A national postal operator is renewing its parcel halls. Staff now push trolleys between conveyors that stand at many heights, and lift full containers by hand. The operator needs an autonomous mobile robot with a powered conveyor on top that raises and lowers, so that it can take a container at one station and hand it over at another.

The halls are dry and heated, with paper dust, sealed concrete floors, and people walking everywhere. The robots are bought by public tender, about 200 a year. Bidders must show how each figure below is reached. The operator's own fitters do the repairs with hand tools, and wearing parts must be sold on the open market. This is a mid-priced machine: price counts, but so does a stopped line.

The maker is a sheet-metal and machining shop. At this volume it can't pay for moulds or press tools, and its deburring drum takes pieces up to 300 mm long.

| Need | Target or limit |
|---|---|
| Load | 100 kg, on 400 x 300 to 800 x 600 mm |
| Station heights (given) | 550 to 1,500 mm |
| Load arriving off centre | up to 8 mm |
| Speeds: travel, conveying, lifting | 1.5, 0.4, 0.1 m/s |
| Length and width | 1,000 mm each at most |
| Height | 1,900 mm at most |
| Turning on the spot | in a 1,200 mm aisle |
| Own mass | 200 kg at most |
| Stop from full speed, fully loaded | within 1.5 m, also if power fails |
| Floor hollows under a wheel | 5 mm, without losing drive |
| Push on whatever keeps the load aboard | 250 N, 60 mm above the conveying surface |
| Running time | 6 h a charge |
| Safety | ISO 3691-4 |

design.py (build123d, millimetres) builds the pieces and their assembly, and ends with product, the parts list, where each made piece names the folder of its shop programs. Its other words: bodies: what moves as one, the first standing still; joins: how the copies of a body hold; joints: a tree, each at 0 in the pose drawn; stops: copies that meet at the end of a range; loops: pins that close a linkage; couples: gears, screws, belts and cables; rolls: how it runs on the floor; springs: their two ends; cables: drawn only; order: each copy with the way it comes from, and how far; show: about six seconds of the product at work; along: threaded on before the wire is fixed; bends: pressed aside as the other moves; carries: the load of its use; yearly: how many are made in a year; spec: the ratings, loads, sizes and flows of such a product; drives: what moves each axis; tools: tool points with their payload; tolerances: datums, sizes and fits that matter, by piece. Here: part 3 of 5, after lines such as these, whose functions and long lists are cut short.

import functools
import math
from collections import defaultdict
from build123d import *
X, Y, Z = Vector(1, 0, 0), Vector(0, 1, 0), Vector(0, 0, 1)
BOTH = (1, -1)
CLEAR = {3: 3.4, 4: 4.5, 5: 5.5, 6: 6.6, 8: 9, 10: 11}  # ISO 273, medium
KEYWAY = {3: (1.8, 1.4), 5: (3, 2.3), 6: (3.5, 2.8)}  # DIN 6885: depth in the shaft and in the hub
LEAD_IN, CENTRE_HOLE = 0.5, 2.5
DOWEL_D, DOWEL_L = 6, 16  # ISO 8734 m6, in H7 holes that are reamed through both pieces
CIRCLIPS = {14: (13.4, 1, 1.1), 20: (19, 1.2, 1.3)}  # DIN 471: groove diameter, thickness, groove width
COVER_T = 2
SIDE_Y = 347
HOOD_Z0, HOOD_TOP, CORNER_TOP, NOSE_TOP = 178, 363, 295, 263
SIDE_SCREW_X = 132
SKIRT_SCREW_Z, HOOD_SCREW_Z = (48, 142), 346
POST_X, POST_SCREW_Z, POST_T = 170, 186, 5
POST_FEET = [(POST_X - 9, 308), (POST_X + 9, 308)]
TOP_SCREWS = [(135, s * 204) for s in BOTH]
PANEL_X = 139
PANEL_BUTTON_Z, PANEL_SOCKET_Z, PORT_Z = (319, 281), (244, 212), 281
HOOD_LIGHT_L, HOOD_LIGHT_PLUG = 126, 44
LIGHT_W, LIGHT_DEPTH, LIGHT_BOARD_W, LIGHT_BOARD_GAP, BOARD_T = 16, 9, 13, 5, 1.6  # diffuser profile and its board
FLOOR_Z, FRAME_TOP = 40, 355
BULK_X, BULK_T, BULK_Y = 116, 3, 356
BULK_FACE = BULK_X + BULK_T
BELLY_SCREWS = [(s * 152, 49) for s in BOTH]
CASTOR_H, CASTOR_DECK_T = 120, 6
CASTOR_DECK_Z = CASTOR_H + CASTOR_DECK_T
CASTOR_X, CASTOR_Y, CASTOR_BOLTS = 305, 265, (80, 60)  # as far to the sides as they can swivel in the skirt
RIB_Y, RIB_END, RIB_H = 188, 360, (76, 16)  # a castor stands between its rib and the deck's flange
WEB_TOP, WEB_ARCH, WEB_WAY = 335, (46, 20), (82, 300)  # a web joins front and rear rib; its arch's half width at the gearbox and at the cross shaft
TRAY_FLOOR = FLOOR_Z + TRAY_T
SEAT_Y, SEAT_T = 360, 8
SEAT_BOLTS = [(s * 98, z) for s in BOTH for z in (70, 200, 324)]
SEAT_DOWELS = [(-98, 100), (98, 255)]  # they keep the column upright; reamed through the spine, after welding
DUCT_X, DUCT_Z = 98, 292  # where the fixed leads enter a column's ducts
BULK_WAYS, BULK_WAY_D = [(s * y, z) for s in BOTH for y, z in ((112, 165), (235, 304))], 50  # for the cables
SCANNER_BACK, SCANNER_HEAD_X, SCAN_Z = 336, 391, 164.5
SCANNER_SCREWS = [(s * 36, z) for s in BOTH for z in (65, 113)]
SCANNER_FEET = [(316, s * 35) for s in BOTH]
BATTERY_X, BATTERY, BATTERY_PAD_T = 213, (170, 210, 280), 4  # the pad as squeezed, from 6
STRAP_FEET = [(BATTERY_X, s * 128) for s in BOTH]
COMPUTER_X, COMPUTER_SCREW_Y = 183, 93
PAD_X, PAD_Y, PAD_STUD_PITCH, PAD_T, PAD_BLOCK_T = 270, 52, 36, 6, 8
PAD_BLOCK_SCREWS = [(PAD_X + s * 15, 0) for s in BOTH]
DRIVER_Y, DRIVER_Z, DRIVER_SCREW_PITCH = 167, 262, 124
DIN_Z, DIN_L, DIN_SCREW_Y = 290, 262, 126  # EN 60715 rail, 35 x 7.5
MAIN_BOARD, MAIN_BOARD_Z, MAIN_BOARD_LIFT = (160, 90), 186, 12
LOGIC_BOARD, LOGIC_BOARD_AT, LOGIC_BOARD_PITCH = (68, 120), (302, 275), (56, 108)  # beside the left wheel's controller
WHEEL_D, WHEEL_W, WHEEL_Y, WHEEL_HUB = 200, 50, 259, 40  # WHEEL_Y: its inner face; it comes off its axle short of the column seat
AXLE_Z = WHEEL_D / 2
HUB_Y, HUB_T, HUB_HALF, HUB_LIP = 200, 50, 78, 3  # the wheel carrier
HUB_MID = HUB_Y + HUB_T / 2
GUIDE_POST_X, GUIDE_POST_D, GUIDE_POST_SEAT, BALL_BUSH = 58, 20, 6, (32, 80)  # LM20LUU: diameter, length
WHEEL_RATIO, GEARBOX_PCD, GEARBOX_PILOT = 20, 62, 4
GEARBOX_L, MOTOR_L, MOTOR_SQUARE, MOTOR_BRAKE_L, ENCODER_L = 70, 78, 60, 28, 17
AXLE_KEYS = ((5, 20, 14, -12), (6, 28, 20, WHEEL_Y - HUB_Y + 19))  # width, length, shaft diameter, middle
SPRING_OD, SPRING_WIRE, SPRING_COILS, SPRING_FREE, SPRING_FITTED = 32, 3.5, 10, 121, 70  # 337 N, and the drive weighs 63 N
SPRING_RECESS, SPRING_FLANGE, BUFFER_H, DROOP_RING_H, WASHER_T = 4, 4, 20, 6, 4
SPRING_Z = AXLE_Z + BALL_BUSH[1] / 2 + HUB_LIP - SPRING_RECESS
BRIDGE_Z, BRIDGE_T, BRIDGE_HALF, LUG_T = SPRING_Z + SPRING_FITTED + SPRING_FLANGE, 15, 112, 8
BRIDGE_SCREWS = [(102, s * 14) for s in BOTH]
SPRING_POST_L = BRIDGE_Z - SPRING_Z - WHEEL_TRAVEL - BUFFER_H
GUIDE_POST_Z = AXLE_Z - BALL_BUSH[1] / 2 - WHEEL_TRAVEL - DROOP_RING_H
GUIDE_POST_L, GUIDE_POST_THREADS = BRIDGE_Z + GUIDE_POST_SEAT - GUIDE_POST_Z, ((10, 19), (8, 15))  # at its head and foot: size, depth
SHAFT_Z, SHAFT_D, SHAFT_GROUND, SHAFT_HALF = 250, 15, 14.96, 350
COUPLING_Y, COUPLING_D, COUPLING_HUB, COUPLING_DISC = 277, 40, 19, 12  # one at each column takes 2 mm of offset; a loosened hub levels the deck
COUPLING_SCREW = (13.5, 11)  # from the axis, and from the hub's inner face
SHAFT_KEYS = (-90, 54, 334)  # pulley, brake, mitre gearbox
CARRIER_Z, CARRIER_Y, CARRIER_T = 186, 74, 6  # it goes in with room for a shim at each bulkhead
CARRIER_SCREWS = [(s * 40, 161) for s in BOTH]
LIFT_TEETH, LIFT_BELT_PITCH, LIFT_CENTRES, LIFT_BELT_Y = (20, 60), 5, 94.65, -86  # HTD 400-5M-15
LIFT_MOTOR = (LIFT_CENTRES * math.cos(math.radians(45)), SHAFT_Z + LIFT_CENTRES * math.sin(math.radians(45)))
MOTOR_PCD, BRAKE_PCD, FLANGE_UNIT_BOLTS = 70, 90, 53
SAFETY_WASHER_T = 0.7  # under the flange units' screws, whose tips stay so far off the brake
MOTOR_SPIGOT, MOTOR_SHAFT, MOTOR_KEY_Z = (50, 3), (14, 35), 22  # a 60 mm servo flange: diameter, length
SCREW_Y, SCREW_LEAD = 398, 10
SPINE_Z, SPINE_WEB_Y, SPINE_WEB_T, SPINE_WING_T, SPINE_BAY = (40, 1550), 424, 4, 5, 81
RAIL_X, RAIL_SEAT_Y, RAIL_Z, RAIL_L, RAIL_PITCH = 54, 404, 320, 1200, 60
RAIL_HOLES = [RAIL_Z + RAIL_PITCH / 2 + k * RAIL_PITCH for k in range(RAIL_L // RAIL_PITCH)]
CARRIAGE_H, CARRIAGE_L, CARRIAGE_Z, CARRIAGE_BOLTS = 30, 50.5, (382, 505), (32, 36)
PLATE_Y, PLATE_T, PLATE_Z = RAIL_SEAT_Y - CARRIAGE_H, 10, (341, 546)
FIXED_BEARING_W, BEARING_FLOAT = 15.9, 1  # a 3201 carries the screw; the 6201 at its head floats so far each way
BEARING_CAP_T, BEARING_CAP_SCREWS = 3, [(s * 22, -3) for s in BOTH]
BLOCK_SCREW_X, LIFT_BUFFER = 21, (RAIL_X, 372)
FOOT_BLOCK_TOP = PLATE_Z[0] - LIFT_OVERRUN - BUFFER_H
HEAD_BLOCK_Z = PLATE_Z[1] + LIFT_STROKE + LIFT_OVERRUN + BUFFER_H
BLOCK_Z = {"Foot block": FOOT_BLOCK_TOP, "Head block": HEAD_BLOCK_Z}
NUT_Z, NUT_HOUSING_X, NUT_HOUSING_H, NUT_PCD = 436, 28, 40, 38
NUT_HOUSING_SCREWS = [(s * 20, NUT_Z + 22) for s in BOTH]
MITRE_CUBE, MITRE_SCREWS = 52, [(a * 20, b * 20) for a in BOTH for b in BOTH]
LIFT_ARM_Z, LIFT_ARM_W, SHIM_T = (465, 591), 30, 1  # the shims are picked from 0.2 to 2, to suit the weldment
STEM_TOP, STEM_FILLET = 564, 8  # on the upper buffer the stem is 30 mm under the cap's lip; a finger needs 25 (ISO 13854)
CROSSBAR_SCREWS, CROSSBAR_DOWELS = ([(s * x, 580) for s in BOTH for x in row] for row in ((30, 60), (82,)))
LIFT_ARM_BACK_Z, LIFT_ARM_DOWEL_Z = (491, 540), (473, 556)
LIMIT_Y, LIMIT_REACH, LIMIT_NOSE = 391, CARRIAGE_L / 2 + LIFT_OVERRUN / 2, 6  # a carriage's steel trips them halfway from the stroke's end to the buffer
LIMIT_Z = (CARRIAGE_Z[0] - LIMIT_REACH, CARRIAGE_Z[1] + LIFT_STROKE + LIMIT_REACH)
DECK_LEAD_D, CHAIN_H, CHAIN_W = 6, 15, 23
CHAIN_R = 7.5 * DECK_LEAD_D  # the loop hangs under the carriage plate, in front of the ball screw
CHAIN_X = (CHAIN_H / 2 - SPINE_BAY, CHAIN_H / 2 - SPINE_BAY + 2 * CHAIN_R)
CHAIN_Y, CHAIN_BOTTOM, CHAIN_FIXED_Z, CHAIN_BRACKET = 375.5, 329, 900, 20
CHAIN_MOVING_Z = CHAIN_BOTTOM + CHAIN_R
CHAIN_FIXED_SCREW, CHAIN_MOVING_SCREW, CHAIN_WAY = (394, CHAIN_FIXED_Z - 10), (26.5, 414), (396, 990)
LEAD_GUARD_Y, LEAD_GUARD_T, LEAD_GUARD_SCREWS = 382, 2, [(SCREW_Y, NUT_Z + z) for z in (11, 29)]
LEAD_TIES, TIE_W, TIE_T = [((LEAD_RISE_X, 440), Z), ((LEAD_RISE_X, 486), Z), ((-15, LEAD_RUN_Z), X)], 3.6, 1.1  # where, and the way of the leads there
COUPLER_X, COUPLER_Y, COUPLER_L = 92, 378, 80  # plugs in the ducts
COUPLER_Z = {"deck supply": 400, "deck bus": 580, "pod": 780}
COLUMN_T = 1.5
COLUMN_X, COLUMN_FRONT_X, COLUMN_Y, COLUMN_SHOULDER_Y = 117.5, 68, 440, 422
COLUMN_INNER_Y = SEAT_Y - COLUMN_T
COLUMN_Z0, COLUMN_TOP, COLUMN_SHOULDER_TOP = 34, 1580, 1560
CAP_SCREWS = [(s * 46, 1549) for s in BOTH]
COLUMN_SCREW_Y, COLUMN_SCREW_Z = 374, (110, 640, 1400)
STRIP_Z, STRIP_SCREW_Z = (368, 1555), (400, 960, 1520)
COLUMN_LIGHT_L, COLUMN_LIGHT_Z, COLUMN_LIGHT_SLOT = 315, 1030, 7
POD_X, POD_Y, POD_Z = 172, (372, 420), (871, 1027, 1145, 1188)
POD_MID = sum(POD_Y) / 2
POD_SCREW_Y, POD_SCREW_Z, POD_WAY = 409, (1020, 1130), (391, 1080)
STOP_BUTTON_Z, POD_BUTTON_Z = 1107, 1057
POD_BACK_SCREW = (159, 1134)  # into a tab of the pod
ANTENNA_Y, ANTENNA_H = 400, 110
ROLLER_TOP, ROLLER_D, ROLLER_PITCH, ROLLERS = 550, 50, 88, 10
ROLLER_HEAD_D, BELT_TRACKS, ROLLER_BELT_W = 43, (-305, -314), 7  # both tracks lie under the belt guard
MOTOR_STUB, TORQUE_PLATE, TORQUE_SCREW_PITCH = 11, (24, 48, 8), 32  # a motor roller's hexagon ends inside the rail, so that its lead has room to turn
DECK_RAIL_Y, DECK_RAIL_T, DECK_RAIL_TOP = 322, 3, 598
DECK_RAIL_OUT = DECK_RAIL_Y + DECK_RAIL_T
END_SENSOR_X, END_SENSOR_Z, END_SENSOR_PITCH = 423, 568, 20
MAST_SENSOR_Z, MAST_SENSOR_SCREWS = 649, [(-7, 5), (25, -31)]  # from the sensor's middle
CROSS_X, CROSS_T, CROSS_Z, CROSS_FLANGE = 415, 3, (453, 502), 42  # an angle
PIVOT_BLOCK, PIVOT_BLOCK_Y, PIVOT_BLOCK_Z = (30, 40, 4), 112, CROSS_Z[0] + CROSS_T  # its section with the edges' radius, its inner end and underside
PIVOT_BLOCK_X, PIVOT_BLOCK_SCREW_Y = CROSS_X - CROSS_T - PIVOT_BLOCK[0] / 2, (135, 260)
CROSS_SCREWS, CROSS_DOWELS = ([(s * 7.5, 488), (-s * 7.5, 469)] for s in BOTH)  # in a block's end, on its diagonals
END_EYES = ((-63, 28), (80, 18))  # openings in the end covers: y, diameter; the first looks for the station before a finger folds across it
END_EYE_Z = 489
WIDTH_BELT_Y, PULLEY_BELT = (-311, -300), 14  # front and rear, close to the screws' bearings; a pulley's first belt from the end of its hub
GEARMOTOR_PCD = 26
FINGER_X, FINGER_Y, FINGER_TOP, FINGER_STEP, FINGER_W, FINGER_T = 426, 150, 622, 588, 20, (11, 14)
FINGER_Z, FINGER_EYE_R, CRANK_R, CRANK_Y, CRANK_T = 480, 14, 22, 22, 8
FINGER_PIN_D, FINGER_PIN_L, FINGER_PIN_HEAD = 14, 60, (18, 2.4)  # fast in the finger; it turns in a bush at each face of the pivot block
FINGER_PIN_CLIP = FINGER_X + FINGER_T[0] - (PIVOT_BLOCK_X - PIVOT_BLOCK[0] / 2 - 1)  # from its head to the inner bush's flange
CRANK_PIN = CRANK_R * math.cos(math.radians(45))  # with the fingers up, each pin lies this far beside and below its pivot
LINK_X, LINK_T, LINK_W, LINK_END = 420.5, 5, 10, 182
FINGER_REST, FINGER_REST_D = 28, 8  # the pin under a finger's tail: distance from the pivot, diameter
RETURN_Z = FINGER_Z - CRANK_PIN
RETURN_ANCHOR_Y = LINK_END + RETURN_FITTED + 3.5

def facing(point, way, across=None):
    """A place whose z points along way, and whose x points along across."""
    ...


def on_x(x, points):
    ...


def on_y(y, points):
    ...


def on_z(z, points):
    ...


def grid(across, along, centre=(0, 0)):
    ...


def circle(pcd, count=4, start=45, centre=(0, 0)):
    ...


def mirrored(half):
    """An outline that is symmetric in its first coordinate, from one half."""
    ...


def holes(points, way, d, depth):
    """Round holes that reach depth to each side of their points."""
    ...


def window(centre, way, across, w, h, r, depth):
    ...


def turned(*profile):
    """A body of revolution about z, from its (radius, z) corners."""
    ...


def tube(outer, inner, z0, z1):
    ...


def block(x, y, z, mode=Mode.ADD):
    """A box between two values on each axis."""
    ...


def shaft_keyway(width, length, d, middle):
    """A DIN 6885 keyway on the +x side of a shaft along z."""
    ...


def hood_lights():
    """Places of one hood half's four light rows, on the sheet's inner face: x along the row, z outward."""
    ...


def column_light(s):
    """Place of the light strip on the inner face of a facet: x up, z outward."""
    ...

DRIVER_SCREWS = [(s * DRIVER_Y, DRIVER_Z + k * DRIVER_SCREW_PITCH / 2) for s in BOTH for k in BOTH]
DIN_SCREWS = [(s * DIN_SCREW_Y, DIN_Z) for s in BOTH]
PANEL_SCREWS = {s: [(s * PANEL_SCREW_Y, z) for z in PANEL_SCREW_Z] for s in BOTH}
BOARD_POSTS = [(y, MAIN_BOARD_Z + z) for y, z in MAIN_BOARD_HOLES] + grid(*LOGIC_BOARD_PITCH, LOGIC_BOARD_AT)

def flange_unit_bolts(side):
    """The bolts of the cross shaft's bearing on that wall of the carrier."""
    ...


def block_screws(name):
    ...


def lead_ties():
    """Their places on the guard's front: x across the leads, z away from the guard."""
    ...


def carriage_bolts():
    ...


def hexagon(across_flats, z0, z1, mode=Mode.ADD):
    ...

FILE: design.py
def make_ball_screw():
    """Its lower shoulder lies on z = 0."""
    top, end = HEAD_BLOCK_Z - FOOT_BLOCK_TOP + BEARING_FLOAT, SHAFT_Z - FOOT_BLOCK_TOP - 22
    with BuildPart() as screw:
        add(turned((0, end), (4.5, end), (4.99, end + LEAD_IN), (4.99, -26), (5.5, -26), (6, -25.5), (6, 0), (8, 0), (8, top), (6, top), (6, top + 11.5), (5.5, top + 12), (0, top + 12)))
        shaft_keyway(3, 16, 10, SHAFT_Z - FOOT_BLOCK_TOP)
    return screw.part


def make_ball_nut():
    with BuildPart() as nut:
        add(turned((8.05, -10), (24, -10), (24, 0), (13.99, 0), (13.99, 46.5), (13.5, 47), (8.05, 47)))
        block((-30, 30), (-20, 20), (-20, 60), Mode.INTERSECT)
        holes(on_z(0, circle(NUT_PCD)), Z, CLEAR[5], 10)
        add(tube(27.98, 16.1, 0, 46.5))
    return nut.part


def rail_section(play):
    w, waist, h = 10 + play, 7.3 + play, 17.5
    return mirrored([(w, -play), (w, 0.45 * h), (waist, 0.58 * h), (waist, 0.68 * h), (w, 0.8 * h), (w, 0.95 * h + play), (w - 0.05 * h, h + play)])

def make_profile_rail():
    with BuildPart() as rail:
        with BuildSketch(Plane.YZ):
            Polygon(*rail_section(0), align=None)
        extrude(amount=RAIL_L, dir=X)
        with Locations(*[(z - RAIL_Z, 0, 17.5) for z in RAIL_HOLES]):
            CounterBoreHole(3, 4.75, 8.5)
    return rail.part


def make_carriage():
    with BuildPart() as carriage:
        block((-CARRIAGE_L / 2, CARRIAGE_L / 2), (-22, 22), (4.6, CARRIAGE_H))
        block((-38.75, 38.75), (-21.3, 21.3), (4.6, CARRIAGE_H - 1.3))  # end caps with wipers
        with BuildSketch(Plane.YZ):
            Polygon(*rail_section(0.15), align=None)
        extrude(amount=40, both=True, mode=Mode.SUBTRACT)
        holes(on_z(CARRIAGE_H, grid(*CARRIAGE_BOLTS[::-1])), Z, 5, 7)
    return carriage.part


def make_energy_chain():
    """Hangs in a loop from the spine to the carriage plate."""
    (fixed, moving), h, (y, z) = CHAIN_X, CHAIN_H / 2, CHAIN_FIXED_SCREW
    with BuildPart() as chain:
        for half, width, mode in ((h, CHAIN_W, Mode.ADD), (h - 1.5, CHAIN_W - 6, Mode.SUBTRACT)):
            with BuildSketch(Plane.XZ.offset(-CHAIN_Y)):
                with BuildLine():
                    Line((fixed, CHAIN_FIXED_Z), (fixed, CHAIN_MOVING_Z))
                    ThreePointArc((fixed, CHAIN_MOVING_Z), (fixed + CHAIN_R, CHAIN_BOTTOM), (moving, CHAIN_MOVING_Z))
                trace(line_width=2 * half)
            extrude(amount=width / 2, both=True, mode=mode)
        with Locations(*[(fixed + h, CHAIN_Y, CHAIN_MOVING_Z + 20 * k) for k in range(1, 26)]):
            Box(4, CHAIN_W - 6, 10, mode=Mode.SUBTRACT)
        block((-SPINE_BAY, 6 - SPINE_BAY), (CHAIN_Y + CHAIN_W / 2, y + 7), (CHAIN_FIXED_Z - CHAIN_BRACKET, CHAIN_FIXED_Z))  # fixed end bracket
        holes([(-SPINE_BAY, y, z)], X, 5, 7)
    return chain.part


def make_chain_end():
    x, h, (u, z), back = CHAIN_X[1], CHAIN_H / 2, CHAIN_MOVING_SCREW, CHAIN_Y + CHAIN_W / 2
    with BuildPart() as end:
        block((x - h, x + h), (back - CHAIN_W, back), (CHAIN_MOVING_Z, CHAIN_MOVING_Z + CHAIN_BRACKET))
        block((u - 5, u + 5), (PLATE_Y, back), (CHAIN_MOVING_Z, z + 7))
        block((x - h + 1.5, x + h - 1.5), (back - CHAIN_W + 3, back - 3), (CHAIN_BOTTOM, CHAIN_MOVING_Z + CHAIN_BRACKET), Mode.SUBTRACT)
        holes([(u, PLATE_Y, z)], Y, 5, 9)
    return end.part


def make_cable_tie():
    """Round two leads that lie one on the other along z, and through the guard behind z = 0."""
    inside, top = DECK_LEAD_D + 0.4, 2 * DECK_LEAD_D + 1
    with BuildPart() as tie:
        with BuildSketch(Plane.XZ):
            with Locations((0, (top - LEAD_GUARD_T) / 2)):
                RectangleRounded(inside + 2 * TIE_T, top + LEAD_GUARD_T + 2 * TIE_T, TIE_T + 0.2)
                RectangleRounded(inside, top + LEAD_GUARD_T, 0.2, mode=Mode.SUBTRACT)
        extrude(amount=TIE_W / 2, both=True)
        block((inside / 2, inside / 2 + 4.5), (-3, 3), (3, 9))  # its head
    return tie.part


def make_lead_coupler():
    """An M12 plug in its socket, along z; its clip sticks to a wall on its -x side."""
    foot = SPINE_BAY + 3 - COUPLER_X
    with BuildPart() as coupler:
        add(turned((0, 0), (4.5, 0), (7, 14), (7, 30), (7.5, 30), (7.5, 50), (7, 50), (7, COUPLER_L - 14), (4.5, COUPLER_L), (0, COUPLER_L)))
        block((foot, 0), (-8, 8), (14, 30))
    return coupler.part


def roller_shell(far):
    """Tube, end caps with their bearings, and at -z the head with two belt tracks."""
    r, head, end, bore, half = ROLLER_D / 2, ROLLER_HEAD_D / 2, DECK_RAIL_Y - 3, 6.05, ROLLER_BELT_W / 2 + 0.5
    tracks = [(u, z + side * half) for z in BELT_TRACKS[::-1] for u, side in ((head + 1, -1), (head, -1), (head, 1), (head + 1, 1))]
    return turned((bore, -end), (head + 0.5, -end), (head + 1, 0.5 - end), *tracks, (head + 1, -294), (r, -293), (r, far - 4), (r - 4, far), (bore, far),
                  (bore, far - 16), (r - 1.5, far - 16), (r - 1.5, -285), (bore, -285))


def make_roller():
    return roller_shell(DECK_RAIL_Y - 3)


def make_motor_roller():
    return roller_shell(DECK_RAIL_Y - TORQUE_PLATE[2] - 3)


def make_roller_axle():
    with BuildPart() as axle:
        Cylinder(6, 2 * DECK_RAIL_Y)
        holes([(0, 0, s * DECK_RAIL_Y) for s in BOTH], Z, 8, 15)
    return axle.part


def make_motor_roller_core():
    y, shoulder = DECK_RAIL_Y, DECK_RAIL_Y - TORQUE_PLATE[2]
    with BuildPart() as core:
        add(turned((0, -y), (6, -y), (6, -20), (20, -20), (20, 50), (22.5, 50), (22.5, 270), (6, 270), (6, shoulder - 2.5), (8, shoulder - 2.5), (8, shoulder), (0, shoulder)))  # gearbox, motor
        with BuildSketch(Plane.XY.offset(shoulder)):
            RegularPolygon(MOTOR_STUB / 2, 6, major_radius=False, rotation=30)  # the lead leaves through this stub
        extrude(amount=TORQUE_PLATE[2])
        holes([(0, 0, -y)], Z, 8, 15)
    return core.part


def make_gearmotor_case():
    with BuildPart() as case:
        add(turned((4.05, 2), (7.98, 2), (7.98, 0), (16, 0), (16, -38), (15.5, -38), (15.5, -92), (14, -92), (14, -104), (0, -104), (0, -12), (4.05, -12)))
        holes(on_z(0, circle(GEARMOTOR_PCD)), Z, 3, 6)
    return case.part


def make_gearmotor_shaft():
    with BuildPart() as shaft:
        add(turned((0, -11.8), (3.99, -11.8), (3.99, 24.5), (3.5, 25), (0, 25)))
        block((-5, 5), (3, 5), (7, 26), Mode.SUBTRACT)
    return shaft.part


def make_lead_screw():
    """Tr12 x 3, right hand on +z and left hand on -z."""
    y = DECK_RAIL_OUT - 1.3
    half = [(6, y), (3.98, y), (3.98, y + 6.5), (3.5, y + 7), (0, y + 7)]
    with BuildPart() as screw:
        add(turned(*half[::-1], *[(r, -z) for r, z in half]))
        block((-6, 6), (-7, -5), (min(WIDTH_BELT_Y) + PULLEY_BELT - 9, max(WIDTH_BELT_Y) + PULLEY_BELT + 1), Mode.SUBTRACT)  # a flat for the pulley's set screw
    return screw.part


# ================================================================ bought: electrics
def make_battery():
    length, width, height = BATTERY
    with BuildPart() as battery:
        with BuildSketch():
            RectangleRounded(length, width, 6)
        extrude(amount=height)
        block((-80, -44), (-30, 30), (height, height + 18))  # keyed power socket
    return battery.part


def make_battery_pad():
    with BuildPart() as pad:
        block((-20, 20), (-95, 95), (0, BATTERY_PAD_T))
    return pad.part


def make_scanner_housing():
    with BuildPart() as housing:
        with BuildSketch(Plane.XY.offset(50)):
            with Locations((SCANNER_HEAD_X, 0)):
                Circle(51)
            Polygon((SCANNER_BACK, -51), (SCANNER_HEAD_X, -51), (SCANNER_HEAD_X, 51), (SCANNER_BACK, 51), align=None)
        extrude(amount=SCAN_Z - 72)
        holes(on_x(SCANNER_BACK, SCANNER_SCREWS), X, 5, 9)
    return housing.part


def make_scanner_window():
    return turned((35, -22), (38, -22), (47, 22), (47, 30), (42, 35), (0, 35), (0, 30), (44, 22))


def make_scanner_mirror():
    with BuildPart() as rotor:
        with Locations((0, 0, -4)):
            Cylinder(17, 36)
        split(bisect_by=Plane((0, 0, -4), z_dir=(1, 0, 1)), keep=Keep.BOTTOM)
        add(tube(56, 1, -19, -17))  # encoder disc
    return rotor.part


def flanged_case(length, width, height, pitch, fins):
    """A controller's case on z = 0 with two ears along x, fins on top and its plugs on the +y side."""
    with BuildPart() as case:
        with BuildSketch():
            RectangleRounded(pitch + 14, width, 4)
        extrude(amount=3)
        block((-length / 2, length / 2), (-width / 2, width / 2), (0, height))
        with Locations((0, 0, height)):
            with GridLocations(0, width / (fins + 1), 1, fins):
                Box(length, width / (fins + 1) / 2, 12, mode=Mode.SUBTRACT)
        with Locations((0, width / 2, 0.35 * height)):
            with GridLocations(length / 5, 0, 4, 1):
                Box(length / 7, 8, 10, mode=Mode.SUBTRACT)
        holes([(s * pitch / 2, 0, 0) for s in BOTH], Z, CLEAR[5], 4)
    return case.part


def make_deck_controller():
    with BuildPart() as case:
        block((-65, 65), (-45, 45), (0, 28))
        with Locations((0, 0, 14)):
            with GridLocations(30, 90, 4, 2):
                Box(20, 8, 10, mode=Mode.SUBTRACT)  # keyed sockets
        holes([(s * 55, 0, 0) for s in BOTH], Z, 5, 9)
    return case.part


def din_rail_section(play):
    return mirrored([(13.5 + play, -play), (13.5 + play, 6.5 - play), (17.5 + play, 6.5 - play), (17.5 + play, 7.5 + play), (12.5, 7.5 + play), (12.5, 1)])


def make_din_rail():
    with BuildPart() as rail:
        with BuildSketch(Plane.YZ):
            Polygon(*din_rail_section(0), align=None)
        extrude(amount=DIN_L / 2, both=True)
        holes([(s * DIN_SCREW_Y, 0, 0) for s in BOTH], Z, CLEAR[5], 2)
    return rail.part


def make_din_unit(width, height, depth):
    """A case that clips on the rail, with a stepped front and terminals above and below."""
    with BuildPart() as case:
        block((-width / 2, width / 2), (-height / 2, height / 2), (4, depth - 18))
        block((-width / 2, width / 2), (-22, 22), (4, depth))
        block((-width, width), (-16, 16), (0, 7.5), Mode.SUBTRACT)
        block((-width, width), (-17.5, 17.5), (6.5, 7.5), Mode.SUBTRACT)
        holes(on_z(depth - 18, grid(width / 2, height - 16) if width > 20 else [(0, s * (height - 16) / 2) for s in BOTH]), Z, 6, 3)
    return case.part


def make_panel_collar():
    """The front of a 22 mm panel unit; it seats on z = 0."""
    return turned((0, -8), (11, -8), (11, 0), (14.75, 0), (14.75, 9), (13.5, 10.5), (11.4, 10.5), (11.4, 4), (0, 4))


def make_contact_block():
    with BuildPart() as contacts:
        add(tube(28, 22, -8, -COVER_T))  # ring nut
        block((-14, 14), (-15, 15), (-38, -8))
        holes(on_z(-38, grid(14, 18)), Z, 6, 3)  # terminals
    return contacts.part


def make_mushroom_head():
    with BuildPart() as head:
        add(turned((0, 4), (11.2, 4), (11.2, 15), (16, 15), (17, 30), (19, 33), (19, 44), (0, 44)))
        fillet(head.edges().group_by(Axis.Z)[-1], 5)
    return head.part


def make_button_cap():
    return turned((0, 4), (11.2, 4), (11.2, 10), (9, 11), (0, 11.5))


def make_socket_cap():
    return turned((0, 4), (11.4, 4), (11.4, 10.5), (14.5, 10.5), (14.5, 17), (13, 18.5), (0, 18.5))


def make_switch_knob():
    with BuildPart() as knob:
        add(make_button_cap())
        block((-3, 3), (-11, 11), (10, 22))
    return knob.part


def make_legend_plate():
    with BuildPart() as plate:
        block((-9.5, 9.5), (-14, 14), (0, 1.5))
    return plate.part


def make_barrel_sensor(nose):
    """M12 x 1; its lock nut bears on z = 0 and it looks along +z."""
    with BuildPart() as sensor:
        add(turned((0, -21), (4.5, -21), (6, -19), (6, nose), (4.5, nose), (4.5, nose - 0.5), (0, nose - 0.5)))
        hexagon(17, -4, 0)
    return sensor.part


def make_end_sensor():
    with BuildPart() as sensor:
        with BuildSketch():
            RectangleRounded(22, 30, 3)
        extrude(amount=13)
        holes([(0, s * END_SENSOR_PITCH / 2, 0) for s in BOTH], Z, CLEAR[3], 14)
    return sensor.part


def make_reflector():
    with BuildPart() as reflector:
        block((-15, 15), (-12, 12), (0, 3))
        window((0, 0, 3), Z, X, 24, 16, 1, 1)
    return reflector.part


def make_mast_sensor(length, height):
    with BuildPart() as sensor:
        with BuildSketch():
            RectangleRounded(length, height, 3)
        extrude(amount=20)
        window((0, 0, 20), Z, X, length - 10, height - 10, 2, 1)
        block((12, 32), (MAST_SENSOR_SCREWS[1][1] - 6, 0), (0, 4))  # an ear, behind the guide
        holes(on_z(0, MAST_SENSOR_SCREWS), Z, 4, 4.5)
    return sensor.part


def make_antenna():
    with BuildPart() as antenna:
        add(turned((0, -10), (3, -10), (3, 0), (6, 0), (6, 3), (4, 4), (4, 12), (6.5, 13), (6.5, 32), (5.5, 33), (6.5, 34), (6, ANTENNA_H), (0, ANTENNA_H)))
        fillet(antenna.edges().group_by(Axis.Z)[-1], 3)
    return antenna.part


def make_brush_strip():
    low, high, w = LIFT_ARM_Z[0], STEM_TOP, LIFT_ARM_W / 2
    with BuildPart() as brush:
        with BuildSketch(Plane.XZ):
            Polygon((28, STRIP_Z[0]), (28, STRIP_Z[1]), (0.1, STRIP_Z[1]), (0.1, high + 15), (w, high), (w, low), (0.1, low - 15), (0.1, STRIP_Z[0]), align=None)
        extrude(amount=0.75, both=True)
        block((28, 38), (-2, 2), STRIP_Z)
    return brush.part


# ================================================================ putting it together
# All screws and nuts go in with medium thread locker; "glue" is acrylic foam tape, a dab of silicone on the light boards, and retaining compound on dowels and ball bushes.
AT, BODIES, JOINS, SCREWS = defaultdict(list), defaultdict(list, chassis=[]), [], {}
TURNS = (Location(), Rot(0, 0, 180))
SIDES, ENDS = ("left", "right"), ("front", "rear")


class Bench:
    """Puts pieces together in order. Places and directions are given in its frame."""

    def __init__(self, frame=Location(), body="chassis"):
        self.frame, self.body, self.steps = frame, body, []

    def way(self, vector):
        return [round(v, 4) + 0.0 for v in (self.frame * Location(vector)).position - self.frame.position]

    def lay(self, name, place=Location(), body=None):
        AT[name].append(self.frame * place)
        copy = f"{name}-{len(AT[name])}"
        BODIES[body or self.body].append(copy)
        return copy

    def step(self, copies, *moves, **words):
        """moves: the way out of its place, one straight move after the other."""
        if len(moves) == 1:
            words.update({"from": self.way(moves[0].normalized()), "travel": round(moves[0].length, 1)})
        elif moves:
            words["path"] = [self.way(move) for move in moves]
        self.steps.append({"put": copies, **words})

    def put(self, name, place=Location(), *moves, body=None, **joins):
        """A move that is a number goes along the piece's own z. joins: press=, weld= and so on name what it is joined to."""
        copy = self.lay(name, place, body)
        self.step([copy], *[move if isinstance(move, Vector) else place.z_axis.direction * move for move in moves])
        for kind, others in joins.items():
            JOINS.extend([copy, other, kind] for other in ([others] if isinstance(others, str) else others))
        return copy

    def several(self, name, points, way, travel, body=None, then=()):
        copies = [self.lay(name, facing(p, way), body) for p in points]
        self.step(copies, way * travel, *then)
        return copies

    def screws(self, kind, d, length, points, way, body=None, travel=0, then=()):
        name = f"{kind} screw M{d}x{length}"
        SCREWS[name] = (kind, d, length)
        return self.several(name, points, way, travel or length + 1, body, then)

    def nuts(self, d, points, way, travel=14):
        return self.several(f"Nut M{d}", points, way, travel)

    def clinch(self, sheet, points, way, name="Clinch nut", travel=6):
        """Presses nuts or standoffs into a sheet."""
        JOINS.extend([copy, sheet, "press"] for copy in self.several(name, points, way, travel))

    def dowels(self, holder, points, way):
        JOINS.extend([copy, holder, "glue"] for copy in self.several("Dowel", points, way, DOWEL_L + 2))

    def bearing(self, number, place, travel, inner, outer):
        rings = [self.lay(f"Bearing {number} {ring} ring", place, body) for ring, body in (("inner", inner), ("outer", outer))]
        self.step(rings, place.z_axis.direction * travel)
        return rings

    def take(self, name, group, *moves):
        self.steps.append({"group": name, "steps": group.steps})
        self.step(["@" + name], *moves)

    def aside(self, frame=Location(), body=None):
        return Bench(self.frame * frame, body or self.body)

    def turned(self, frame, body=None):
        """The same bench, seen in another frame."""
        other = self.aside(frame, body)
        other.steps = self.steps
        return other


def weld_chassis(line):
    ends = [line.turned(turn) for turn in TURNS]
    bulkheads = []
    for end, name in zip(ends, ENDS):
        wall_unit, front = end.aside(), name == "front"
        bulkheads.append(wall_unit.put("Bulkhead"))
        wall_unit.clinch(bulkheads[-1], on_x(BULK_X, DRIVER_SCREWS + (DIN_SCREWS + PANEL_SCREWS[-1] if front else PANEL_SCREWS[1])), -X)
        wall_unit.clinch(bulkheads[-1], on_z(HOOD_TOP - COVER_T - BULK_T, TOP_SCREWS), -Z)
        if front:
            wall_unit.clinch(bulkheads[-1], on_x(BULK_X, BOARD_POSTS), X, "Standoff M4x15", -20)
        end.take(f"{name} bulkhead", wall_unit, *[X * 50] * (not front))
    for k, end in enumerate(ends):
        seat = end.put("Column seat", Location(), Y * 20, weld=bulkheads)
        end.put("Gusset", Location(), Z * 20, weld=[seat, *bulkheads])
        end.put("Bay web", Pos(0, RIB_Y + BULK_T / 2, 0), Z * -320, weld=bulkheads)
        for s in BOTH:
            end.put("Drive lug", Pos(0, s * HUB_MID, BRIDGE_Z + BRIDGE_T), Z * -240, weld=bulkheads[k])
        deck = end.put("Castor deck", Location(), X * 50, weld=bulkheads[k])
        tray = end.put("Tray", Location(), Z * -100, weld=[bulkheads[k], deck])
        if k == 0:
            end.clinch(tray, [(COMPUTER_X, s * COMPUTER_SCREW_Y, FLOOR_Z) for s in BOTH], -Z)
        for s in BOTH:
            end.put("Castor rib", Pos(0, s * (RIB_Y + BULK_T / 2), 0), Z * -100, weld=[bulkheads[k], deck])
            for z in (SKIRT_SCREW_Z[1], HOOD_SCREW_Z):
                end.put("Cover tab", Pos(SIDE_SCREW_X, s * (SIDE_Y - COVER_T), z) * Rot(90 - 90 * s, 0, 0), Y * s * 20, weld=bulkheads[k])


def build_wheel_carrier(side, name):
    slide, wheel = f"{name} suspension", f"{name} wheel"
    unit = side.aside(facing((0, HUB_Y, AXLE_Z), Y), slide)
    carrier = unit.put("Wheel carrier")
    for s in BOTH:
        unit.put("Ball bush", facing((s * GUIDE_POST_X, BALL_BUSH[1] / 2, HUB_T / 2), -Y), -BALL_BUSH[1] - 5, glue=carrier)
    stub = unit.aside()  # each bearing is pressed on by its inner ring, with the axle's wheel end on the anvil; the outer rings slip into the carrier
    axle = stub.put("Axle", body=wheel)
    JOINS.append([stub.bearing(6004, Pos(0, 0, HUB_T - HUB_LIP - 12), -65, wheel, slide)[0], axle, "press"])
    unit.take(f"{name} axle", stub, Z * -105)
    unit.put("Hub spacer", Pos(0, 0, GEARBOX_PILOT + 12), -65)
    JOINS.append([unit.bearing(6004, Pos(0, 0, GEARBOX_PILOT), -45, wheel, slide)[0], axle, "press"])
    unit.put("Circlip 20", Pos(0, 0, GEARBOX_PILOT - CIRCLIPS[20][1]), -30, body=wheel, snap=axle)
    for width, length, d, middle in AXLE_KEYS:
        unit.put(f"Key {width}x{length}", Pos(d / 2 - KEYWAY[width][0], 0, middle), X * 8, body=wheel)
    motor = Pos(0, 0, -GEARBOX_L)
    unit.step([unit.lay("Gearbox housing"), unit.lay("Gearbox output", body=wheel), unit.lay("Wheel motor case", motor), unit.lay("Wheel motor stator", motor),
               unit.lay("Wheel motor rotor", motor, f"{name} rotor"), unit.lay("Wheel brake", motor * Pos(0, 0, -MOTOR_L)),
               unit.lay("Wheel encoder", motor * Pos(0, 0, -MOTOR_L - MOTOR_BRAKE_L))], Z * -35)
    unit.screws("Cap", 5, 50, on_z(HUB_T - 8, circle(GEARBOX_PCD)), Z)
    hub = Pos(0, 0, WHEEL_Y - HUB_Y)
    unit.step([unit.lay("Wheel centre", hub, wheel), unit.lay("Wheel tread", hub, wheel)], Z * 45)
    unit.put("Wheel washer", hub * Pos(0, 0, WHEEL_HUB), 15, body=wheel)
    unit.screws("Cap", 8, 20, [hub.position + Z * (WHEEL_HUB + WASHER_T)], Z, wheel)
    return unit


def fit_wheel_drive(side, name):
    """The spring is squeezed on the bench, and the drive goes in from below as one unit."""
    drive, seat, posts = side.aside(), Vector(0, HUB_MID, BRIDGE_Z), [(s * GUIDE_POST_X, HUB_MID) for s in BOTH]
    drive.put("Drive bridge", Pos(seat))
    drive.several("Guide post", on_z(GUIDE_POST_Z, posts), Z, -12)
    drive.screws("Cap", 10, 25, on_z(BRIDGE_Z + BRIDGE_T, posts), Z)
    drive.put("Spring post", Pos(seat), -10)
    drive.screws("Cap", 6, 25, [seat + Z * BRIDGE_T], Z)
    drive.put("Bump stop", facing(seat - Z * SPRING_POST_L, -Z), 14)
    drive.put("Wheel spring", Pos(0, HUB_MID, SPRING_Z), -SPRING_FITTED - 10)
    drive.take(f"{name} wheel carrier", build_wheel_carrier(side, name), Z * -GUIDE_POST_L)
    drive.several("Droop ring", on_z(GUIDE_POST_Z, posts), Z, -10)
    drive.several("Wheel washer", on_z(GUIDE_POST_Z - WASHER_T, posts), Z, -10)
    drive.screws("Button", 8, 16, on_z(GUIDE_POST_Z - WASHER_T, posts), -Z)
    side.take(f"{name} drive", drive, Z * -240)
    side.screws("Cap", 8, 25, [(s * x, HUB_MID + y, BRIDGE_Z) for s in BOTH for x, y in BRIDGE_SCREWS], -Z)


CASTORS = [Vector(x, y, CASTOR_H) for x, y in grid(2 * CASTOR_X, 2 * CASTOR_Y)]


def fit_castors(line):
    for k, at in enumerate(CASTORS, 1):
        line.step([line.lay("Castor plate", Pos(at)), line.lay("Castor fork", Pos(at), f"castor fork {k}"), line.lay("Castor wheel", Pos(at), f"castor wheel {k}")], Z * -135)
        bolts = grid(*CASTOR_BOLTS, (at.X, at.Y))
        for s, pair in zip(BOTH, (bolts[::2], bolts[1::2])):
            line.screws("Button", 8, 16, on_z(CASTOR_H - 3, pair), -Z, then=(Y * s * 12, Z * -120))
        line.nuts(8, on_z(CASTOR_DECK_Z, bolts), Z)


def fit_set_screw(bench, place, d, length, seat, z, body=None):
    """Its tip bears on the shaft at seat from the axis."""
    bench.screws("Set", d, length, [(place * Pos(0, seat + length, z)).position], place.y_axis.direction, body)


def fit_pulley(bench, name, place, travel, d, length, seat, body):
    bench.put(name, place, travel, body=body)
    fit_set_screw(bench, place, d, length, seat, 4, body)


SHAFT = facing((0, 0, SHAFT_Z), Y)


def fit_shaft_key(bench, y):
    bench.put("Key 5x20", SHAFT * Pos(SHAFT_D / 2 - KEYWAY[5][0], 0, y), X * 8, body="cross shaft")


def fit_coupling_hub(bench, place, shaft):
    hub = bench.turned(place, "cross shaft")
    hub.put("Coupling hub", Location(), -COUPLING_HUB - 5, clamp=shaft)
    hub.screws("Cap", 5, 16, on_y(5, [COUPLING_SCREW]), Y, travel=28)


def fit_lift_drive(line):
    unit, inner, inserts = line.aside(), CARRIER_Y - CARRIER_T, []

    def flange_unit(y, side, travel):
        place = facing((0, y, SHAFT_Z), Y, X if side > 0 else Z)
        unit.step([unit.lay("Flange unit housing", place), unit.lay("Flange unit insert", place, "cross shaft")], Y * travel)
        unit.several("Safety washer M6", on_y(y + 6, flange_unit_bolts(side)), Y, 10)
        unit.screws("Cap", 6, 12, on_y(y + 6 + SAFETY_WASHER_T, flange_unit_bolts(side)), Y)
        inserts.append(place)

    unit.put("Lift carrier")
    flange_unit(-inner, -1, 20)
    motor = facing((LIFT_MOTOR[0], -inner, LIFT_MOTOR[1]), -Y)
    rotor = motor * TURNS[1]
    unit.step([unit.lay("Lift motor case", motor), unit.lay("Lift motor stator", motor), unit.lay("Lift motor rotor", rotor, "lift rotor"),
               unit.lay("Lift encoder", motor * Pos(0, 0, -MOTOR_L))], Y * 38, Z * 90)
    unit.screws("Cap", 5, 12, on_y(-CARRIER_Y, circle(MOTOR_PCD, centre=LIFT_MOTOR)), -Y)
    brake = facing((0, inner, SHAFT_Z), -Y)
    unit.step([unit.lay("Lift brake body", brake), unit.lay("Lift brake rotor", brake, "cross shaft"), unit.lay("Shaft encoder", brake)], Z * 160 - X * 80)
    unit.screws("Cap", 5, 12, on_y(CARRIER_Y, circle(BRAKE_PCD, 3, 90, (0, SHAFT_Z))), Y)
    keyed = unit.aside(body="cross shaft")
    shaft = keyed.put("Cross shaft", SHAFT)
    fit_shaft_key(keyed, SHAFT_KEYS[1])
    unit.take("keyed cross shaft", keyed, Y * 360)
    flange_unit(CARRIER_Y, 1, 210)
    for place in inserts:
        fit_set_screw(unit, place, 4, 4, SHAFT_GROUND / 2, 16.5, "cross shaft")
    fit_shaft_key(unit, SHAFT_KEYS[0])
    unit.put("Key 5x20", rotor * Pos(MOTOR_SHAFT[0] / 2 - KEYWAY[5][0], 0, MOTOR_KEY_Z), X * -8, body="lift rotor")
    hub = LIFT_BELT_Y - 18
    fit_pulley(unit, "Large lift pulley", facing((0, hub, SHAFT_Z), Y), -210, 5, 10, SHAFT_GROUND / 2, "cross shaft")
    fit_pulley(unit, "Small lift pulley", facing((LIFT_MOTOR[0], hub, LIFT_MOTOR[1]), Y, -X), -35, 4, 5, MOTOR_SHAFT[0] / 2, "lift rotor")
    unit.step([unit.lay("Lift belt", facing((0, LIFT_BELT_Y, SHAFT_Z), -Y, X + Z))], in_place="wound")  # endless: slipped over the shaft's end
    for side in (unit.turned(turn, "cross shaft") for turn in TURNS):
        fit_coupling_hub(side, facing((0, COUPLING_Y - COUPLING_DISC / 2, SHAFT_Z), -Y), shaft)
        side.put("Coupling disc", facing((0, COUPLING_Y, SHAFT_Z), -Y), -10)
    line.take("lift drive", unit, Z * -330)
    for end in (line.turned(turn) for turn in TURNS):
        end.put("Carrier shim", Location(), Z * -150)
        end.screws("Button", 6, 10, on_x(BULK_FACE, CARRIER_SCREWS), X)


def fit_panel_unit(bench, kind, head, place, *moves):
    """A 22 mm unit: collar and head from the front, ring nut and contacts from behind."""
    front = [bench.lay(head, place), bench.lay(f"{kind} collar", place)]
    bench.step(front, place.z_axis.direction * 12)
    bench.put(f"{kind} contacts", place, *moves or (-10,))
    return front


DIN_UNITS = {"Precharge unit": (12, 80, 70), "Safety controller": (60, 100, 110), "Converter": (30, 90, 90), "Contactor": (34, 80, 85),
             "Main fuse": (22, 80, 70), "Logic fuse": (12, 80, 70)}  # width, height, depth
DIN_ROW = {"Precharge unit": (-113,), "Safety controller": (-77,), "Converter": (-32,), "Contactor": (0, 34, 68), "Main fuse": (96,), "Logic fuse": (113,)}


def fit_electrics(line):
    front, rear = (line.turned(turn) for turn in TURNS)
    for end in (front, rear):
        end.several("Bulkhead grommet", on_x(BULK_X, BULK_WAYS), X, 8)
        end.several("Web grommet", on_y(RIB_Y, mirrored([WEB_WAY])), Y, 8)
        scanner, head = end.aside(), Pos(SCANNER_HEAD_X, 0, SCAN_Z)
        scanner.put("Scanner bracket")
        scanner.step([scanner.lay("Scanner housing"), scanner.lay("Scanner window", head), scanner.lay("Scanner mirror", head)], X * 20)
        scanner.screws("Cap", 5, 10, on_x(SCANNER_BACK - 3, SCANNER_SCREWS), -X)
        end.take(f"scanner {len(AT['Scanner bracket'])}", scanner, X * 150)
        end.screws("Button", 6, 10, on_z(CASTOR_DECK_Z + 3, SCANNER_FEET), Z)

    charger, under = front.aside(), FLOOR_Z - PAD_BLOCK_T
    charger.put("Charging block", Pos(PAD_X, 0, FLOOR_Z))
    for s in BOTH:
        studs = [(PAD_X, s * PAD_Y + k * PAD_STUD_PITCH / 2) for k in BOTH]
        charger.put("Charging pad", Pos(PAD_X, s * PAD_Y, under), -10)
        charger.screws("Countersunk", 6, 25, on_z(under - PAD_T, studs), -Z)
        charger.nuts(6, on_z(FLOOR_Z, studs), Z)
    front.take("charging pads", charger, Z * -40)
    front.screws("Cap", 5, 16, on_z(TRAY_FLOOR, PAD_BLOCK_SCREWS), Z)
    front.nuts(5, on_z(under, PAD_BLOCK_SCREWS), -Z)
    front.put("Computer", facing((COMPUTER_X, 0, TRAY_FLOOR), Z, Y), 18, X * 45, 320)
    front.screws("Button", 5, 8, [(COMPUTER_X, s * COMPUTER_SCREW_Y, TRAY_FLOOR + 3) for s in BOTH], Z)
    front.put("Distribution board", facing((BULK_FACE + MAIN_BOARD_LIFT, 0, MAIN_BOARD_Z), X), 30)
    front.put("Logic board", facing((BULK_FACE + MAIN_BOARD_LIFT, *LOGIC_BOARD_AT), X), 30)
    front.screws("Button", 4, 8, on_x(BULK_FACE + MAIN_BOARD_LIFT + BOARD_T, BOARD_POSTS), X)
    row = front.aside(facing((BULK_FACE, 0, DIN_Z), X))
    rail = row.put("DIN rail")
    for name, places in DIN_ROW.items():
        for y in places:
            row.put(name, Pos(y, 0, 0), X * (DIN_L / 2 + 35 - y), clamp=rail)
    front.take("switchgear", row, X * 60)
    front.screws("Button", 5, 6, on_x(BULK_FACE + 1, DIN_SCREWS), X)
    for end, s, name in ((front, 1, "Motor controller"), (front, -1, "Motor controller"), (rear, 1, "Motor controller"), (rear, -1, "Radio")):
        end.put(name, facing((BULK_FACE, s * DRIVER_Y, DRIVER_Z), X, Z * -s), 50)
        end.screws("Button", 5, 8, [(BULK_FACE + 3, s * DRIVER_Y, DRIVER_Z + k * DRIVER_SCREW_PITCH / 2) for k in BOTH], X)
    battery = rear.put("Battery", Pos(BATTERY_X, 0, TRAY_FLOOR), 330)
    rear.put("Battery pad", Pos(BATTERY_X, 0, TRAY_FLOOR + BATTERY[2]), 45, glue=battery)
    rear.put("Battery strap", Location(), Z * 220)
    rear.screws("Button", 6, 8, on_z(CASTOR_DECK_Z + 2, STRAP_FEET), Z)

    y = SIDE_Y - COVER_T
    service, switch = front.aside(), rear.aside()
    panel = service.put("Service panel")
    for z, head in zip(PANEL_BUTTON_Z, ("Start button", "Release button")):
        fit_panel_unit(service, "Button", head, facing((PANEL_X, -y, z), -Y))
        service.put("Legend plate", facing((PANEL_X + 26, -y, z), -Y), 5, glue=panel)
    for z, kind in zip(PANEL_SOCKET_Z, ("Socket", "Charge socket")):
        JOINS.append([*fit_panel_unit(service, kind, f"{kind} cap", facing((PANEL_X, -y, z), -Y)), "press"])
    switch.put("Switch panel")
    fit_panel_unit(switch, "Main switch", "Main switch knob", facing((PANEL_X, y, PORT_Z), Y))
    for end, name, group, s in ((front, "service panel", service, -1), (rear, "switch panel", switch, 1)):
        end.take(name, group, X * 80)
        end.screws("Button", 5, 8, on_x(BULK_FACE + COVER_T, PANEL_SCREWS[s]), X)

def build_spindle(column, name):
    """The fixed bearing is pressed into its block by the outer ring, slips onto the screw, and is locked there."""
    screw = f"{name} ball screw"
    spindle, keyed = column.aside(Pos(0, SCREW_Y, 0), screw), Rot(0, 0, 90)
    shaft = spindle.lay("Ball screw", Pos(0, 0, FOOT_BLOCK_TOP) * keyed)
    spindle.step([shaft, spindle.lay("Ball nut", Pos(0, 0, NUT_Z), "deck")])
    spindle.put("Nut housing", Pos(0, 0, NUT_Z), HEAD_BLOCK_Z + 20 - NUT_Z, body="deck")
    spindle.screws("Cap", 5, 20, on_z(NUT_Z - 10, circle(NUT_PCD)), -Z, "deck")
    if name == SIDES[0]:
        guard = spindle.turned(Pos(0, -SCREW_Y, 0), "deck")
        guard.put("Lead guard", Location(), X * -60)
        guard.screws("Button", 4, 8, on_x(-NUT_HOUSING_X - LEAD_GUARD_T, LEAD_GUARD_SCREWS), -X)
    foot = spindle.aside(Pos(0, 0, FOOT_BLOCK_TOP), "chassis")
    holder = foot.put("Foot block")
    JOINS.append([foot.bearing(3201, Pos(0, 0, -FIXED_BEARING_W), 20, screw, "chassis")[1], holder, "press"])
    foot.put("Bearing cap", Location(), 10)
    foot.screws("Cap", 4, 10, on_z(BEARING_CAP_T, BEARING_CAP_SCREWS), Z)
    foot.put("Bump stop", Pos(LIFT_BUFFER[0], LIFT_BUFFER[1] - SCREW_Y, 0), 14)
    spindle.take(f"{name} foot block", foot, Z * -110)
    spindle.put("Lock nut", facing((0, 0, FOOT_BLOCK_TOP - FIXED_BEARING_W), -Z), 70)
    spindle.put("Key 3x16", Pos(0, 0, SHAFT_Z) * keyed * Pos(5 - KEYWAY[3][0], 0, 0), Y * 8)
    JOINS.append([spindle.bearing(6201, Pos(0, 0, HEAD_BLOCK_Z + BEARING_FLOAT), 15, screw, "chassis")[0], shaft, "press"])
    return spindle


def build_slide(column):
    slide, face = column.aside(body="deck"), PLATE_Y - PLATE_T
    arm = slide.put("Lift arm", Pos(0, DECK_RAIL_OUT + SHIM_T, 0))
    slide.dowels(arm, [(0, face + DOWEL_L / 2, z) for z in LIFT_ARM_DOWEL_Z], Y)
    slide.dowels(arm, on_y(DECK_RAIL_Y - 2, CROSSBAR_DOWELS), -Y)
    slide.put("Carriage plate", Location(), Y * 12)
    slide.screws("Button", 8, 25, [(0, PLATE_Y, z) for z in LIFT_ARM_BACK_Z], Y)
    return slide


def fit_column(side, name, s):
    """s is -1 on the side whose mitre gearbox is turned over, so that both right-hand screws lift together."""
    column, back, face = side.aside(), SPINE_WEB_Y + SPINE_WEB_T, PLATE_Y - PLATE_T

    def bolt(piece):
        column.screws("Button", 6, 16, [(x, back, BLOCK_Z[piece] + z) for x, z in block_screws(piece)], Y)

    spine = column.put("Spine")
    column.several("Duct grommet", [(k * DUCT_X, SEAT_Y, DUCT_Z) for k in BOTH], Y, 9)
    column.put("Profile rail", facing((RAIL_X, RAIL_SEAT_Y, RAIL_Z), -Y, Z), 50)
    column.screws("Cap", 5, 16, [(RAIL_X, RAIL_SEAT_Y - 9, z) for z in RAIL_HOLES], -Y)
    for z in CARRIAGE_Z:
        column.put("Carriage", facing((RAIL_X, RAIL_SEAT_Y, z), -Y, Z), Z * (SPINE_Z[1] + 45 - z), body="deck")
    column.take(f"{name} spindle", build_spindle(column, name), Y * -70)
    bolt("Foot block")
    head = column.aside()
    head.put("Head block", Pos(0, SCREW_Y, HEAD_BLOCK_Z))
    head.put("Bump stop", facing((*LIFT_BUFFER, HEAD_BLOCK_Z), -Z), 14)
    column.take(f"{name} head block", head, Z * 55)
    bolt("Head block")
    box = Pos(0, SCREW_Y, SHAFT_Z)
    column.step([column.lay("Mitre gearbox housing", box), column.lay("Mitre gearbox input", facing(box.position, -Y), "cross shaft"),
                 column.lay("Mitre gearbox output", box * Rot(0, 90 - 90 * s, 0) * Rot(0, 0, 90), f"{name} ball screw")], Z * -55, Y * -70)
    column.screws("Cap", 5, 12, [(x, back, SHAFT_Z + z) for x, z in MITRE_SCREWS], Y)
    stub = column.aside(body="cross shaft")
    shaft = stub.put("Stub shaft", SHAFT)
    fit_shaft_key(stub, SHAFT_KEYS[2])
    fit_coupling_hub(stub, facing((0, COUPLING_Y + COUPLING_DISC / 2, SHAFT_Z), Y, Z), shaft)
    column.take(f"{name} stub shaft", stub, Y * -35)
    for z in LIMIT_Z:
        column.put("Limit switch", facing((SPINE_BAY + 3, LIMIT_Y, z), -X, Z), -40)
    for k, use in [(k, "pod") for k in BOTH] + [(-1, "deck supply"), (-1, "deck bus")] * (s > 0):
        column.put("Lead coupler", Pos(k * COUPLER_X, COUPLER_Y, COUPLER_Z[use]) * TURNS[k < 0], X * k * 3, Y * 60, glue=spine)
    if s > 0:
        column.put("Chain grommet", facing((-SPINE_BAY - 3, *CHAIN_WAY), X), 8)
        column.step([column.lay("Energy chain"), column.lay("Chain end", body="deck")], Y * -60)
        column.screws("Button", 5, 8, [(-SPINE_BAY - 3, *CHAIN_FIXED_SCREW)], -X)
    column.take(f"{name} slide", build_slide(column), Y * -30)
    column.screws("Button", 5, 16, on_y(face, carriage_bolts() + [CHAIN_MOVING_SCREW] * (s > 0)), -Y, "deck")
    column.screws("Button", 6, 20, on_y(face, NUT_HOUSING_SCREWS), -Y, "deck")
    column.put("Lift shim", Pos(0, DECK_RAIL_OUT, 0), Y * -10, body="deck")
    side.dowels(f"Column seat-{len(AT['Spine'])}", on_y(SEAT_Y + SPINE_WING_T + 1, SEAT_DOWELS), Y)
    side.take(f"{name} column", column, Y * 100)
    side.several("Washer M8", on_y(SEAT_Y + SPINE_WING_T, SEAT_BOLTS), Y, 20)
    side.screws("Cap", 8, 16, on_y(SEAT_Y + SPINE_WING_T + 1.6, SEAT_BOLTS), Y)


def tie_deck_leads(side):
    """With the column still open, the leads are laid into the arm's notch and the chain, whose crossbars snap open; their plugs pass the chain grommet one by one."""
    ties = [side.lay("Cable tie", place, "deck") for place in lead_ties()]
    side.step(ties, in_place="tied")
    JOINS.extend([tie, "Lead guard-1", "tie"] for tie in ties)


def close_column(side):
    for k, turn in zip(BOTH, TURNS):
        strip = side.put("Inner strip", Pos(0, SEAT_Y - COLUMN_T / 2, 0) * turn, Y * -3, X * k * 100)
        side.screws("Button", 5, 8, [(k * DUCT_X, COLUMN_INNER_Y, z) for z in STRIP_SCREW_Z], -Y)
        side.put("Brush strip", Pos(0, COLUMN_INNER_Y - 2, 0) * turn, Y * -4, X * k * 125, glue=strip)


def fit_light(bench, kind, place, cover, length):
    light = bench.aside(place)
    diffuser = light.put(f"{kind} diffuser")
    light.put(f"{kind} light board", Pos(0, 0, -LIGHT_BOARD_GAP - BOARD_T), X * (length + 5), glue=diffuser)
    bench.take(diffuser.lower(), light, place.z_axis.direction * -15)
    JOINS.append([diffuser, cover, "glue"])


def fit_base_covers(line):
    belly = line.aside()
    plate = belly.put("Belly plate")
    for s in BOTH:
        belly.clinch(plate, on_x(s * (BULK_X - SHIM_T - COVER_T), BELLY_SCREWS), X * -s)
        JOINS.extend([washer, plate, "glue"] for washer in belly.several("Washer M5", on_x(s * (BULK_X - SHIM_T), BELLY_SCREWS), X * s, 5))
    line.take("belly plate", belly, Z * -60)
    for s in BOTH:
        line.screws("Button", 5, 10, on_x(s * BULK_FACE, BELLY_SCREWS), X * s)
    for turn, name in zip(TURNS, ("Front hood", "Rear hood")):
        end = line.turned(turn)
        for about in (Location(), Pos(2 * POST_X, 0, 0) * TURNS[1]):
            post = end.turned(about)
            post.put("Hood post", Location(), Z * 30)
            post.screws("Button", 5, 10, on_z(CASTOR_DECK_Z + POST_T, POST_FEET), Z)
        end.put("Skirt", Location(), X * 340)
        hood = end.aside()
        shell = hood.put(name)
        for place in hood_lights():
            fit_light(hood, "Hood", place, shell, HOOD_LIGHT_L)
        end.take(name.lower(), hood, X * 340)
        for s in BOTH:
            end.screws("Button", 5, 8, on_y(s * SIDE_Y, [(SIDE_SCREW_X, z) for z in (*SKIRT_SCREW_Z, HOOD_SCREW_Z)] + [(POST_X, POST_SCREW_Z)]), Y * s)
    top = line.aside()
    top.put("Top window", Pos(0, 0, HOOD_TOP), -10, glue=top.put("Top cover"))
    line.take("top cover", top, Z * 30)
    line.screws("Button", 5, 10, [(s * x, y, HOOD_TOP + COVER_T) for s in BOTH for x, y in TOP_SCREWS], Z)


def fit_column_cover(side, name):
    shell, cap = side.aside(), side.aside()
    cover = shell.put("Column cover")
    top = cap.put("Column cap")
    cap.clinch(top, on_y(COLUMN_Y - 2 * COLUMN_T, CAP_SCREWS), -Y)
    cap.put("Antenna", Pos(0, ANTENNA_Y, COLUMN_TOP), 14)
    cap.nuts(6, [(0, ANTENNA_Y, COLUMN_TOP - COLUMN_T)], -Z)
    shell.take(f"{name} cap", cap, Z * 50)
    shell.screws("Button", 5, 6, on_y(COLUMN_Y, CAP_SCREWS), Y)
    for s, hand in zip(BOTH, ("Right", "Left")):
        fit_light(shell, "Column", column_light(s), cover, COLUMN_LIGHT_L)
        box = side.aside()
        pod = box.put(f"{hand} pod")
        box.clinch(pod, [(s * (COLUMN_X + COLUMN_T + COVER_T), POD_SCREW_Y, z) for z in POD_SCREW_Z], X * s)
        tab = Vector(s * POD_BACK_SCREW[0], POD_Y[0], POD_BACK_SCREW[1])
        box.clinch(pod, [tab + Y * (COLUMN_T + COVER_T)], Y)
        for kind, head, z in (("Stop button", "Stop button head", STOP_BUTTON_Z), ("Button", "Reset button", POD_BUTTON_Z)):
            fit_panel_unit(box, kind, head, facing((s * POD_X, POD_MID, z), X * s), -8, Y * -50)
        shell.put(f"{hand} pod back", Location(), X * s * 10)
        shell.take(pod.lower(), box, X * s * 65)
        shell.screws("Button", 5, 8, [(s * (COLUMN_X - COLUMN_T), POD_SCREW_Y, z) for z in POD_SCREW_Z], X * -s)
        shell.screws("Button", 5, 8, [tab], -Y)
        shell.put("Pod grommet", facing((s * (COLUMN_X - COLUMN_T), *POD_WAY), X * s), -10)
    side.take(f"{name} column cover", shell, Y * 90)
    for s in BOTH:
        side.screws("Button", 5, 8, [(s * COLUMN_X, COLUMN_SCREW_Y, z) for z in COLUMN_SCREW_Z], X * s)


STOP_PIVOTS = {"crank": CRANK_Y, "finger 1": FINGER_Y, "finger 2": -FINGER_Y}


def build_load_stop(end, name):
    unit, inner = end.aside(), CROSS_X - CROSS_T
    unit.put("Cross member")
    for s, turn in zip(BOTH, TURNS):
        bushed = unit.aside(Pos(PIVOT_BLOCK_X, 0, 0) * turn)
        holder = bushed.put("Pivot block")
        for k in BOTH:
            bushed.put("Pivot bush", facing((k * PIVOT_BLOCK[0] / 2, FINGER_Y, FINGER_Z), X * k), 15, press=holder)
        bushed.dowels(holder, on_y(DECK_RAIL_OUT + 1, CROSS_DOWELS), Y)
        unit.take(holder.lower(), bushed, X * -45)
        unit.screws("Button", 5, 10, [(PIVOT_BLOCK_X, s * y, CROSS_Z[0]) for y in PIVOT_BLOCK_SCREW_Y], -Z)
        unit.put("Finger rest", facing((FINGER_X + FINGER_T[0], s * FINGER_Y - FINGER_REST, FINGER_Z), X), 30, glue=holder)
    motor = facing((inner, CRANK_Y, FINGER_Z), X)
    unit.step([unit.lay("Stop motor case", motor), unit.lay("Stop motor shaft", motor, f"{name} crank")], X * -35)
    unit.screws("Countersunk", 3, 8, on_x(CROSS_X, circle(GEARMOTOR_PCD, centre=(CRANK_Y, FINGER_Z))), X)
    for y, _ in END_EYES:
        unit.put("Light barrier", facing((inner, y, END_EYE_Z), X), -30)
    unit.put("Spring anchor", facing((CROSS_X, RETURN_ANCHOR_Y, RETURN_Z), X), 12)
    linkage, pins = end.aside(), {}
    linkage.put("Stop link", facing((LINK_X, 0, RETURN_Z), X), body=f"{name} link")
    for part, y in STOP_PIVOTS.items():
        lever, place = linkage.aside(body=f"{name} {part}"), facing((FINGER_X, y, FINGER_Z), X)
        if part == "crank":
            lever.put("Crank", place)
        else:
            pins[part] = lever.put("Finger pin", place * Pos(0, 0, FINGER_T[0]), FINGER_PIN_L + 5, press=lever.put("Finger", place))
            lever.put("Pivot spacer", facing((inner + 1, y, FINGER_Z), X), -FINGER_PIN_L)
        linkage.take(f"{name} {part}", lever, X * FINGER_PIN_L)
        linkage.put("Link pin", facing((FINGER_X, y + CRANK_PIN, RETURN_Z), -X), 16, body=f"{name} {part}")
    unit.take(f"{name} linkage", linkage, X * (FINGER_PIN_L + 5))
    unit.screws("Set", 4, 6, [(FINGER_X + CRANK_T / 2, CRANK_Y, FINGER_Z + 9)], Z, f"{name} crank")
    for part, pin in pins.items():
        groove = facing((FINGER_X + FINGER_T[0] - FINGER_PIN_CLIP, STOP_PIVOTS[part], FINGER_Z), -X)
        unit.put(f"Circlip {FINGER_PIN_D}", groove, 10, body=f"{name} {part}", snap=pin)
    unit.put("Return spring", facing((LINK_X, LINK_END, RETURN_Z), Y), X * 25)
    return unit
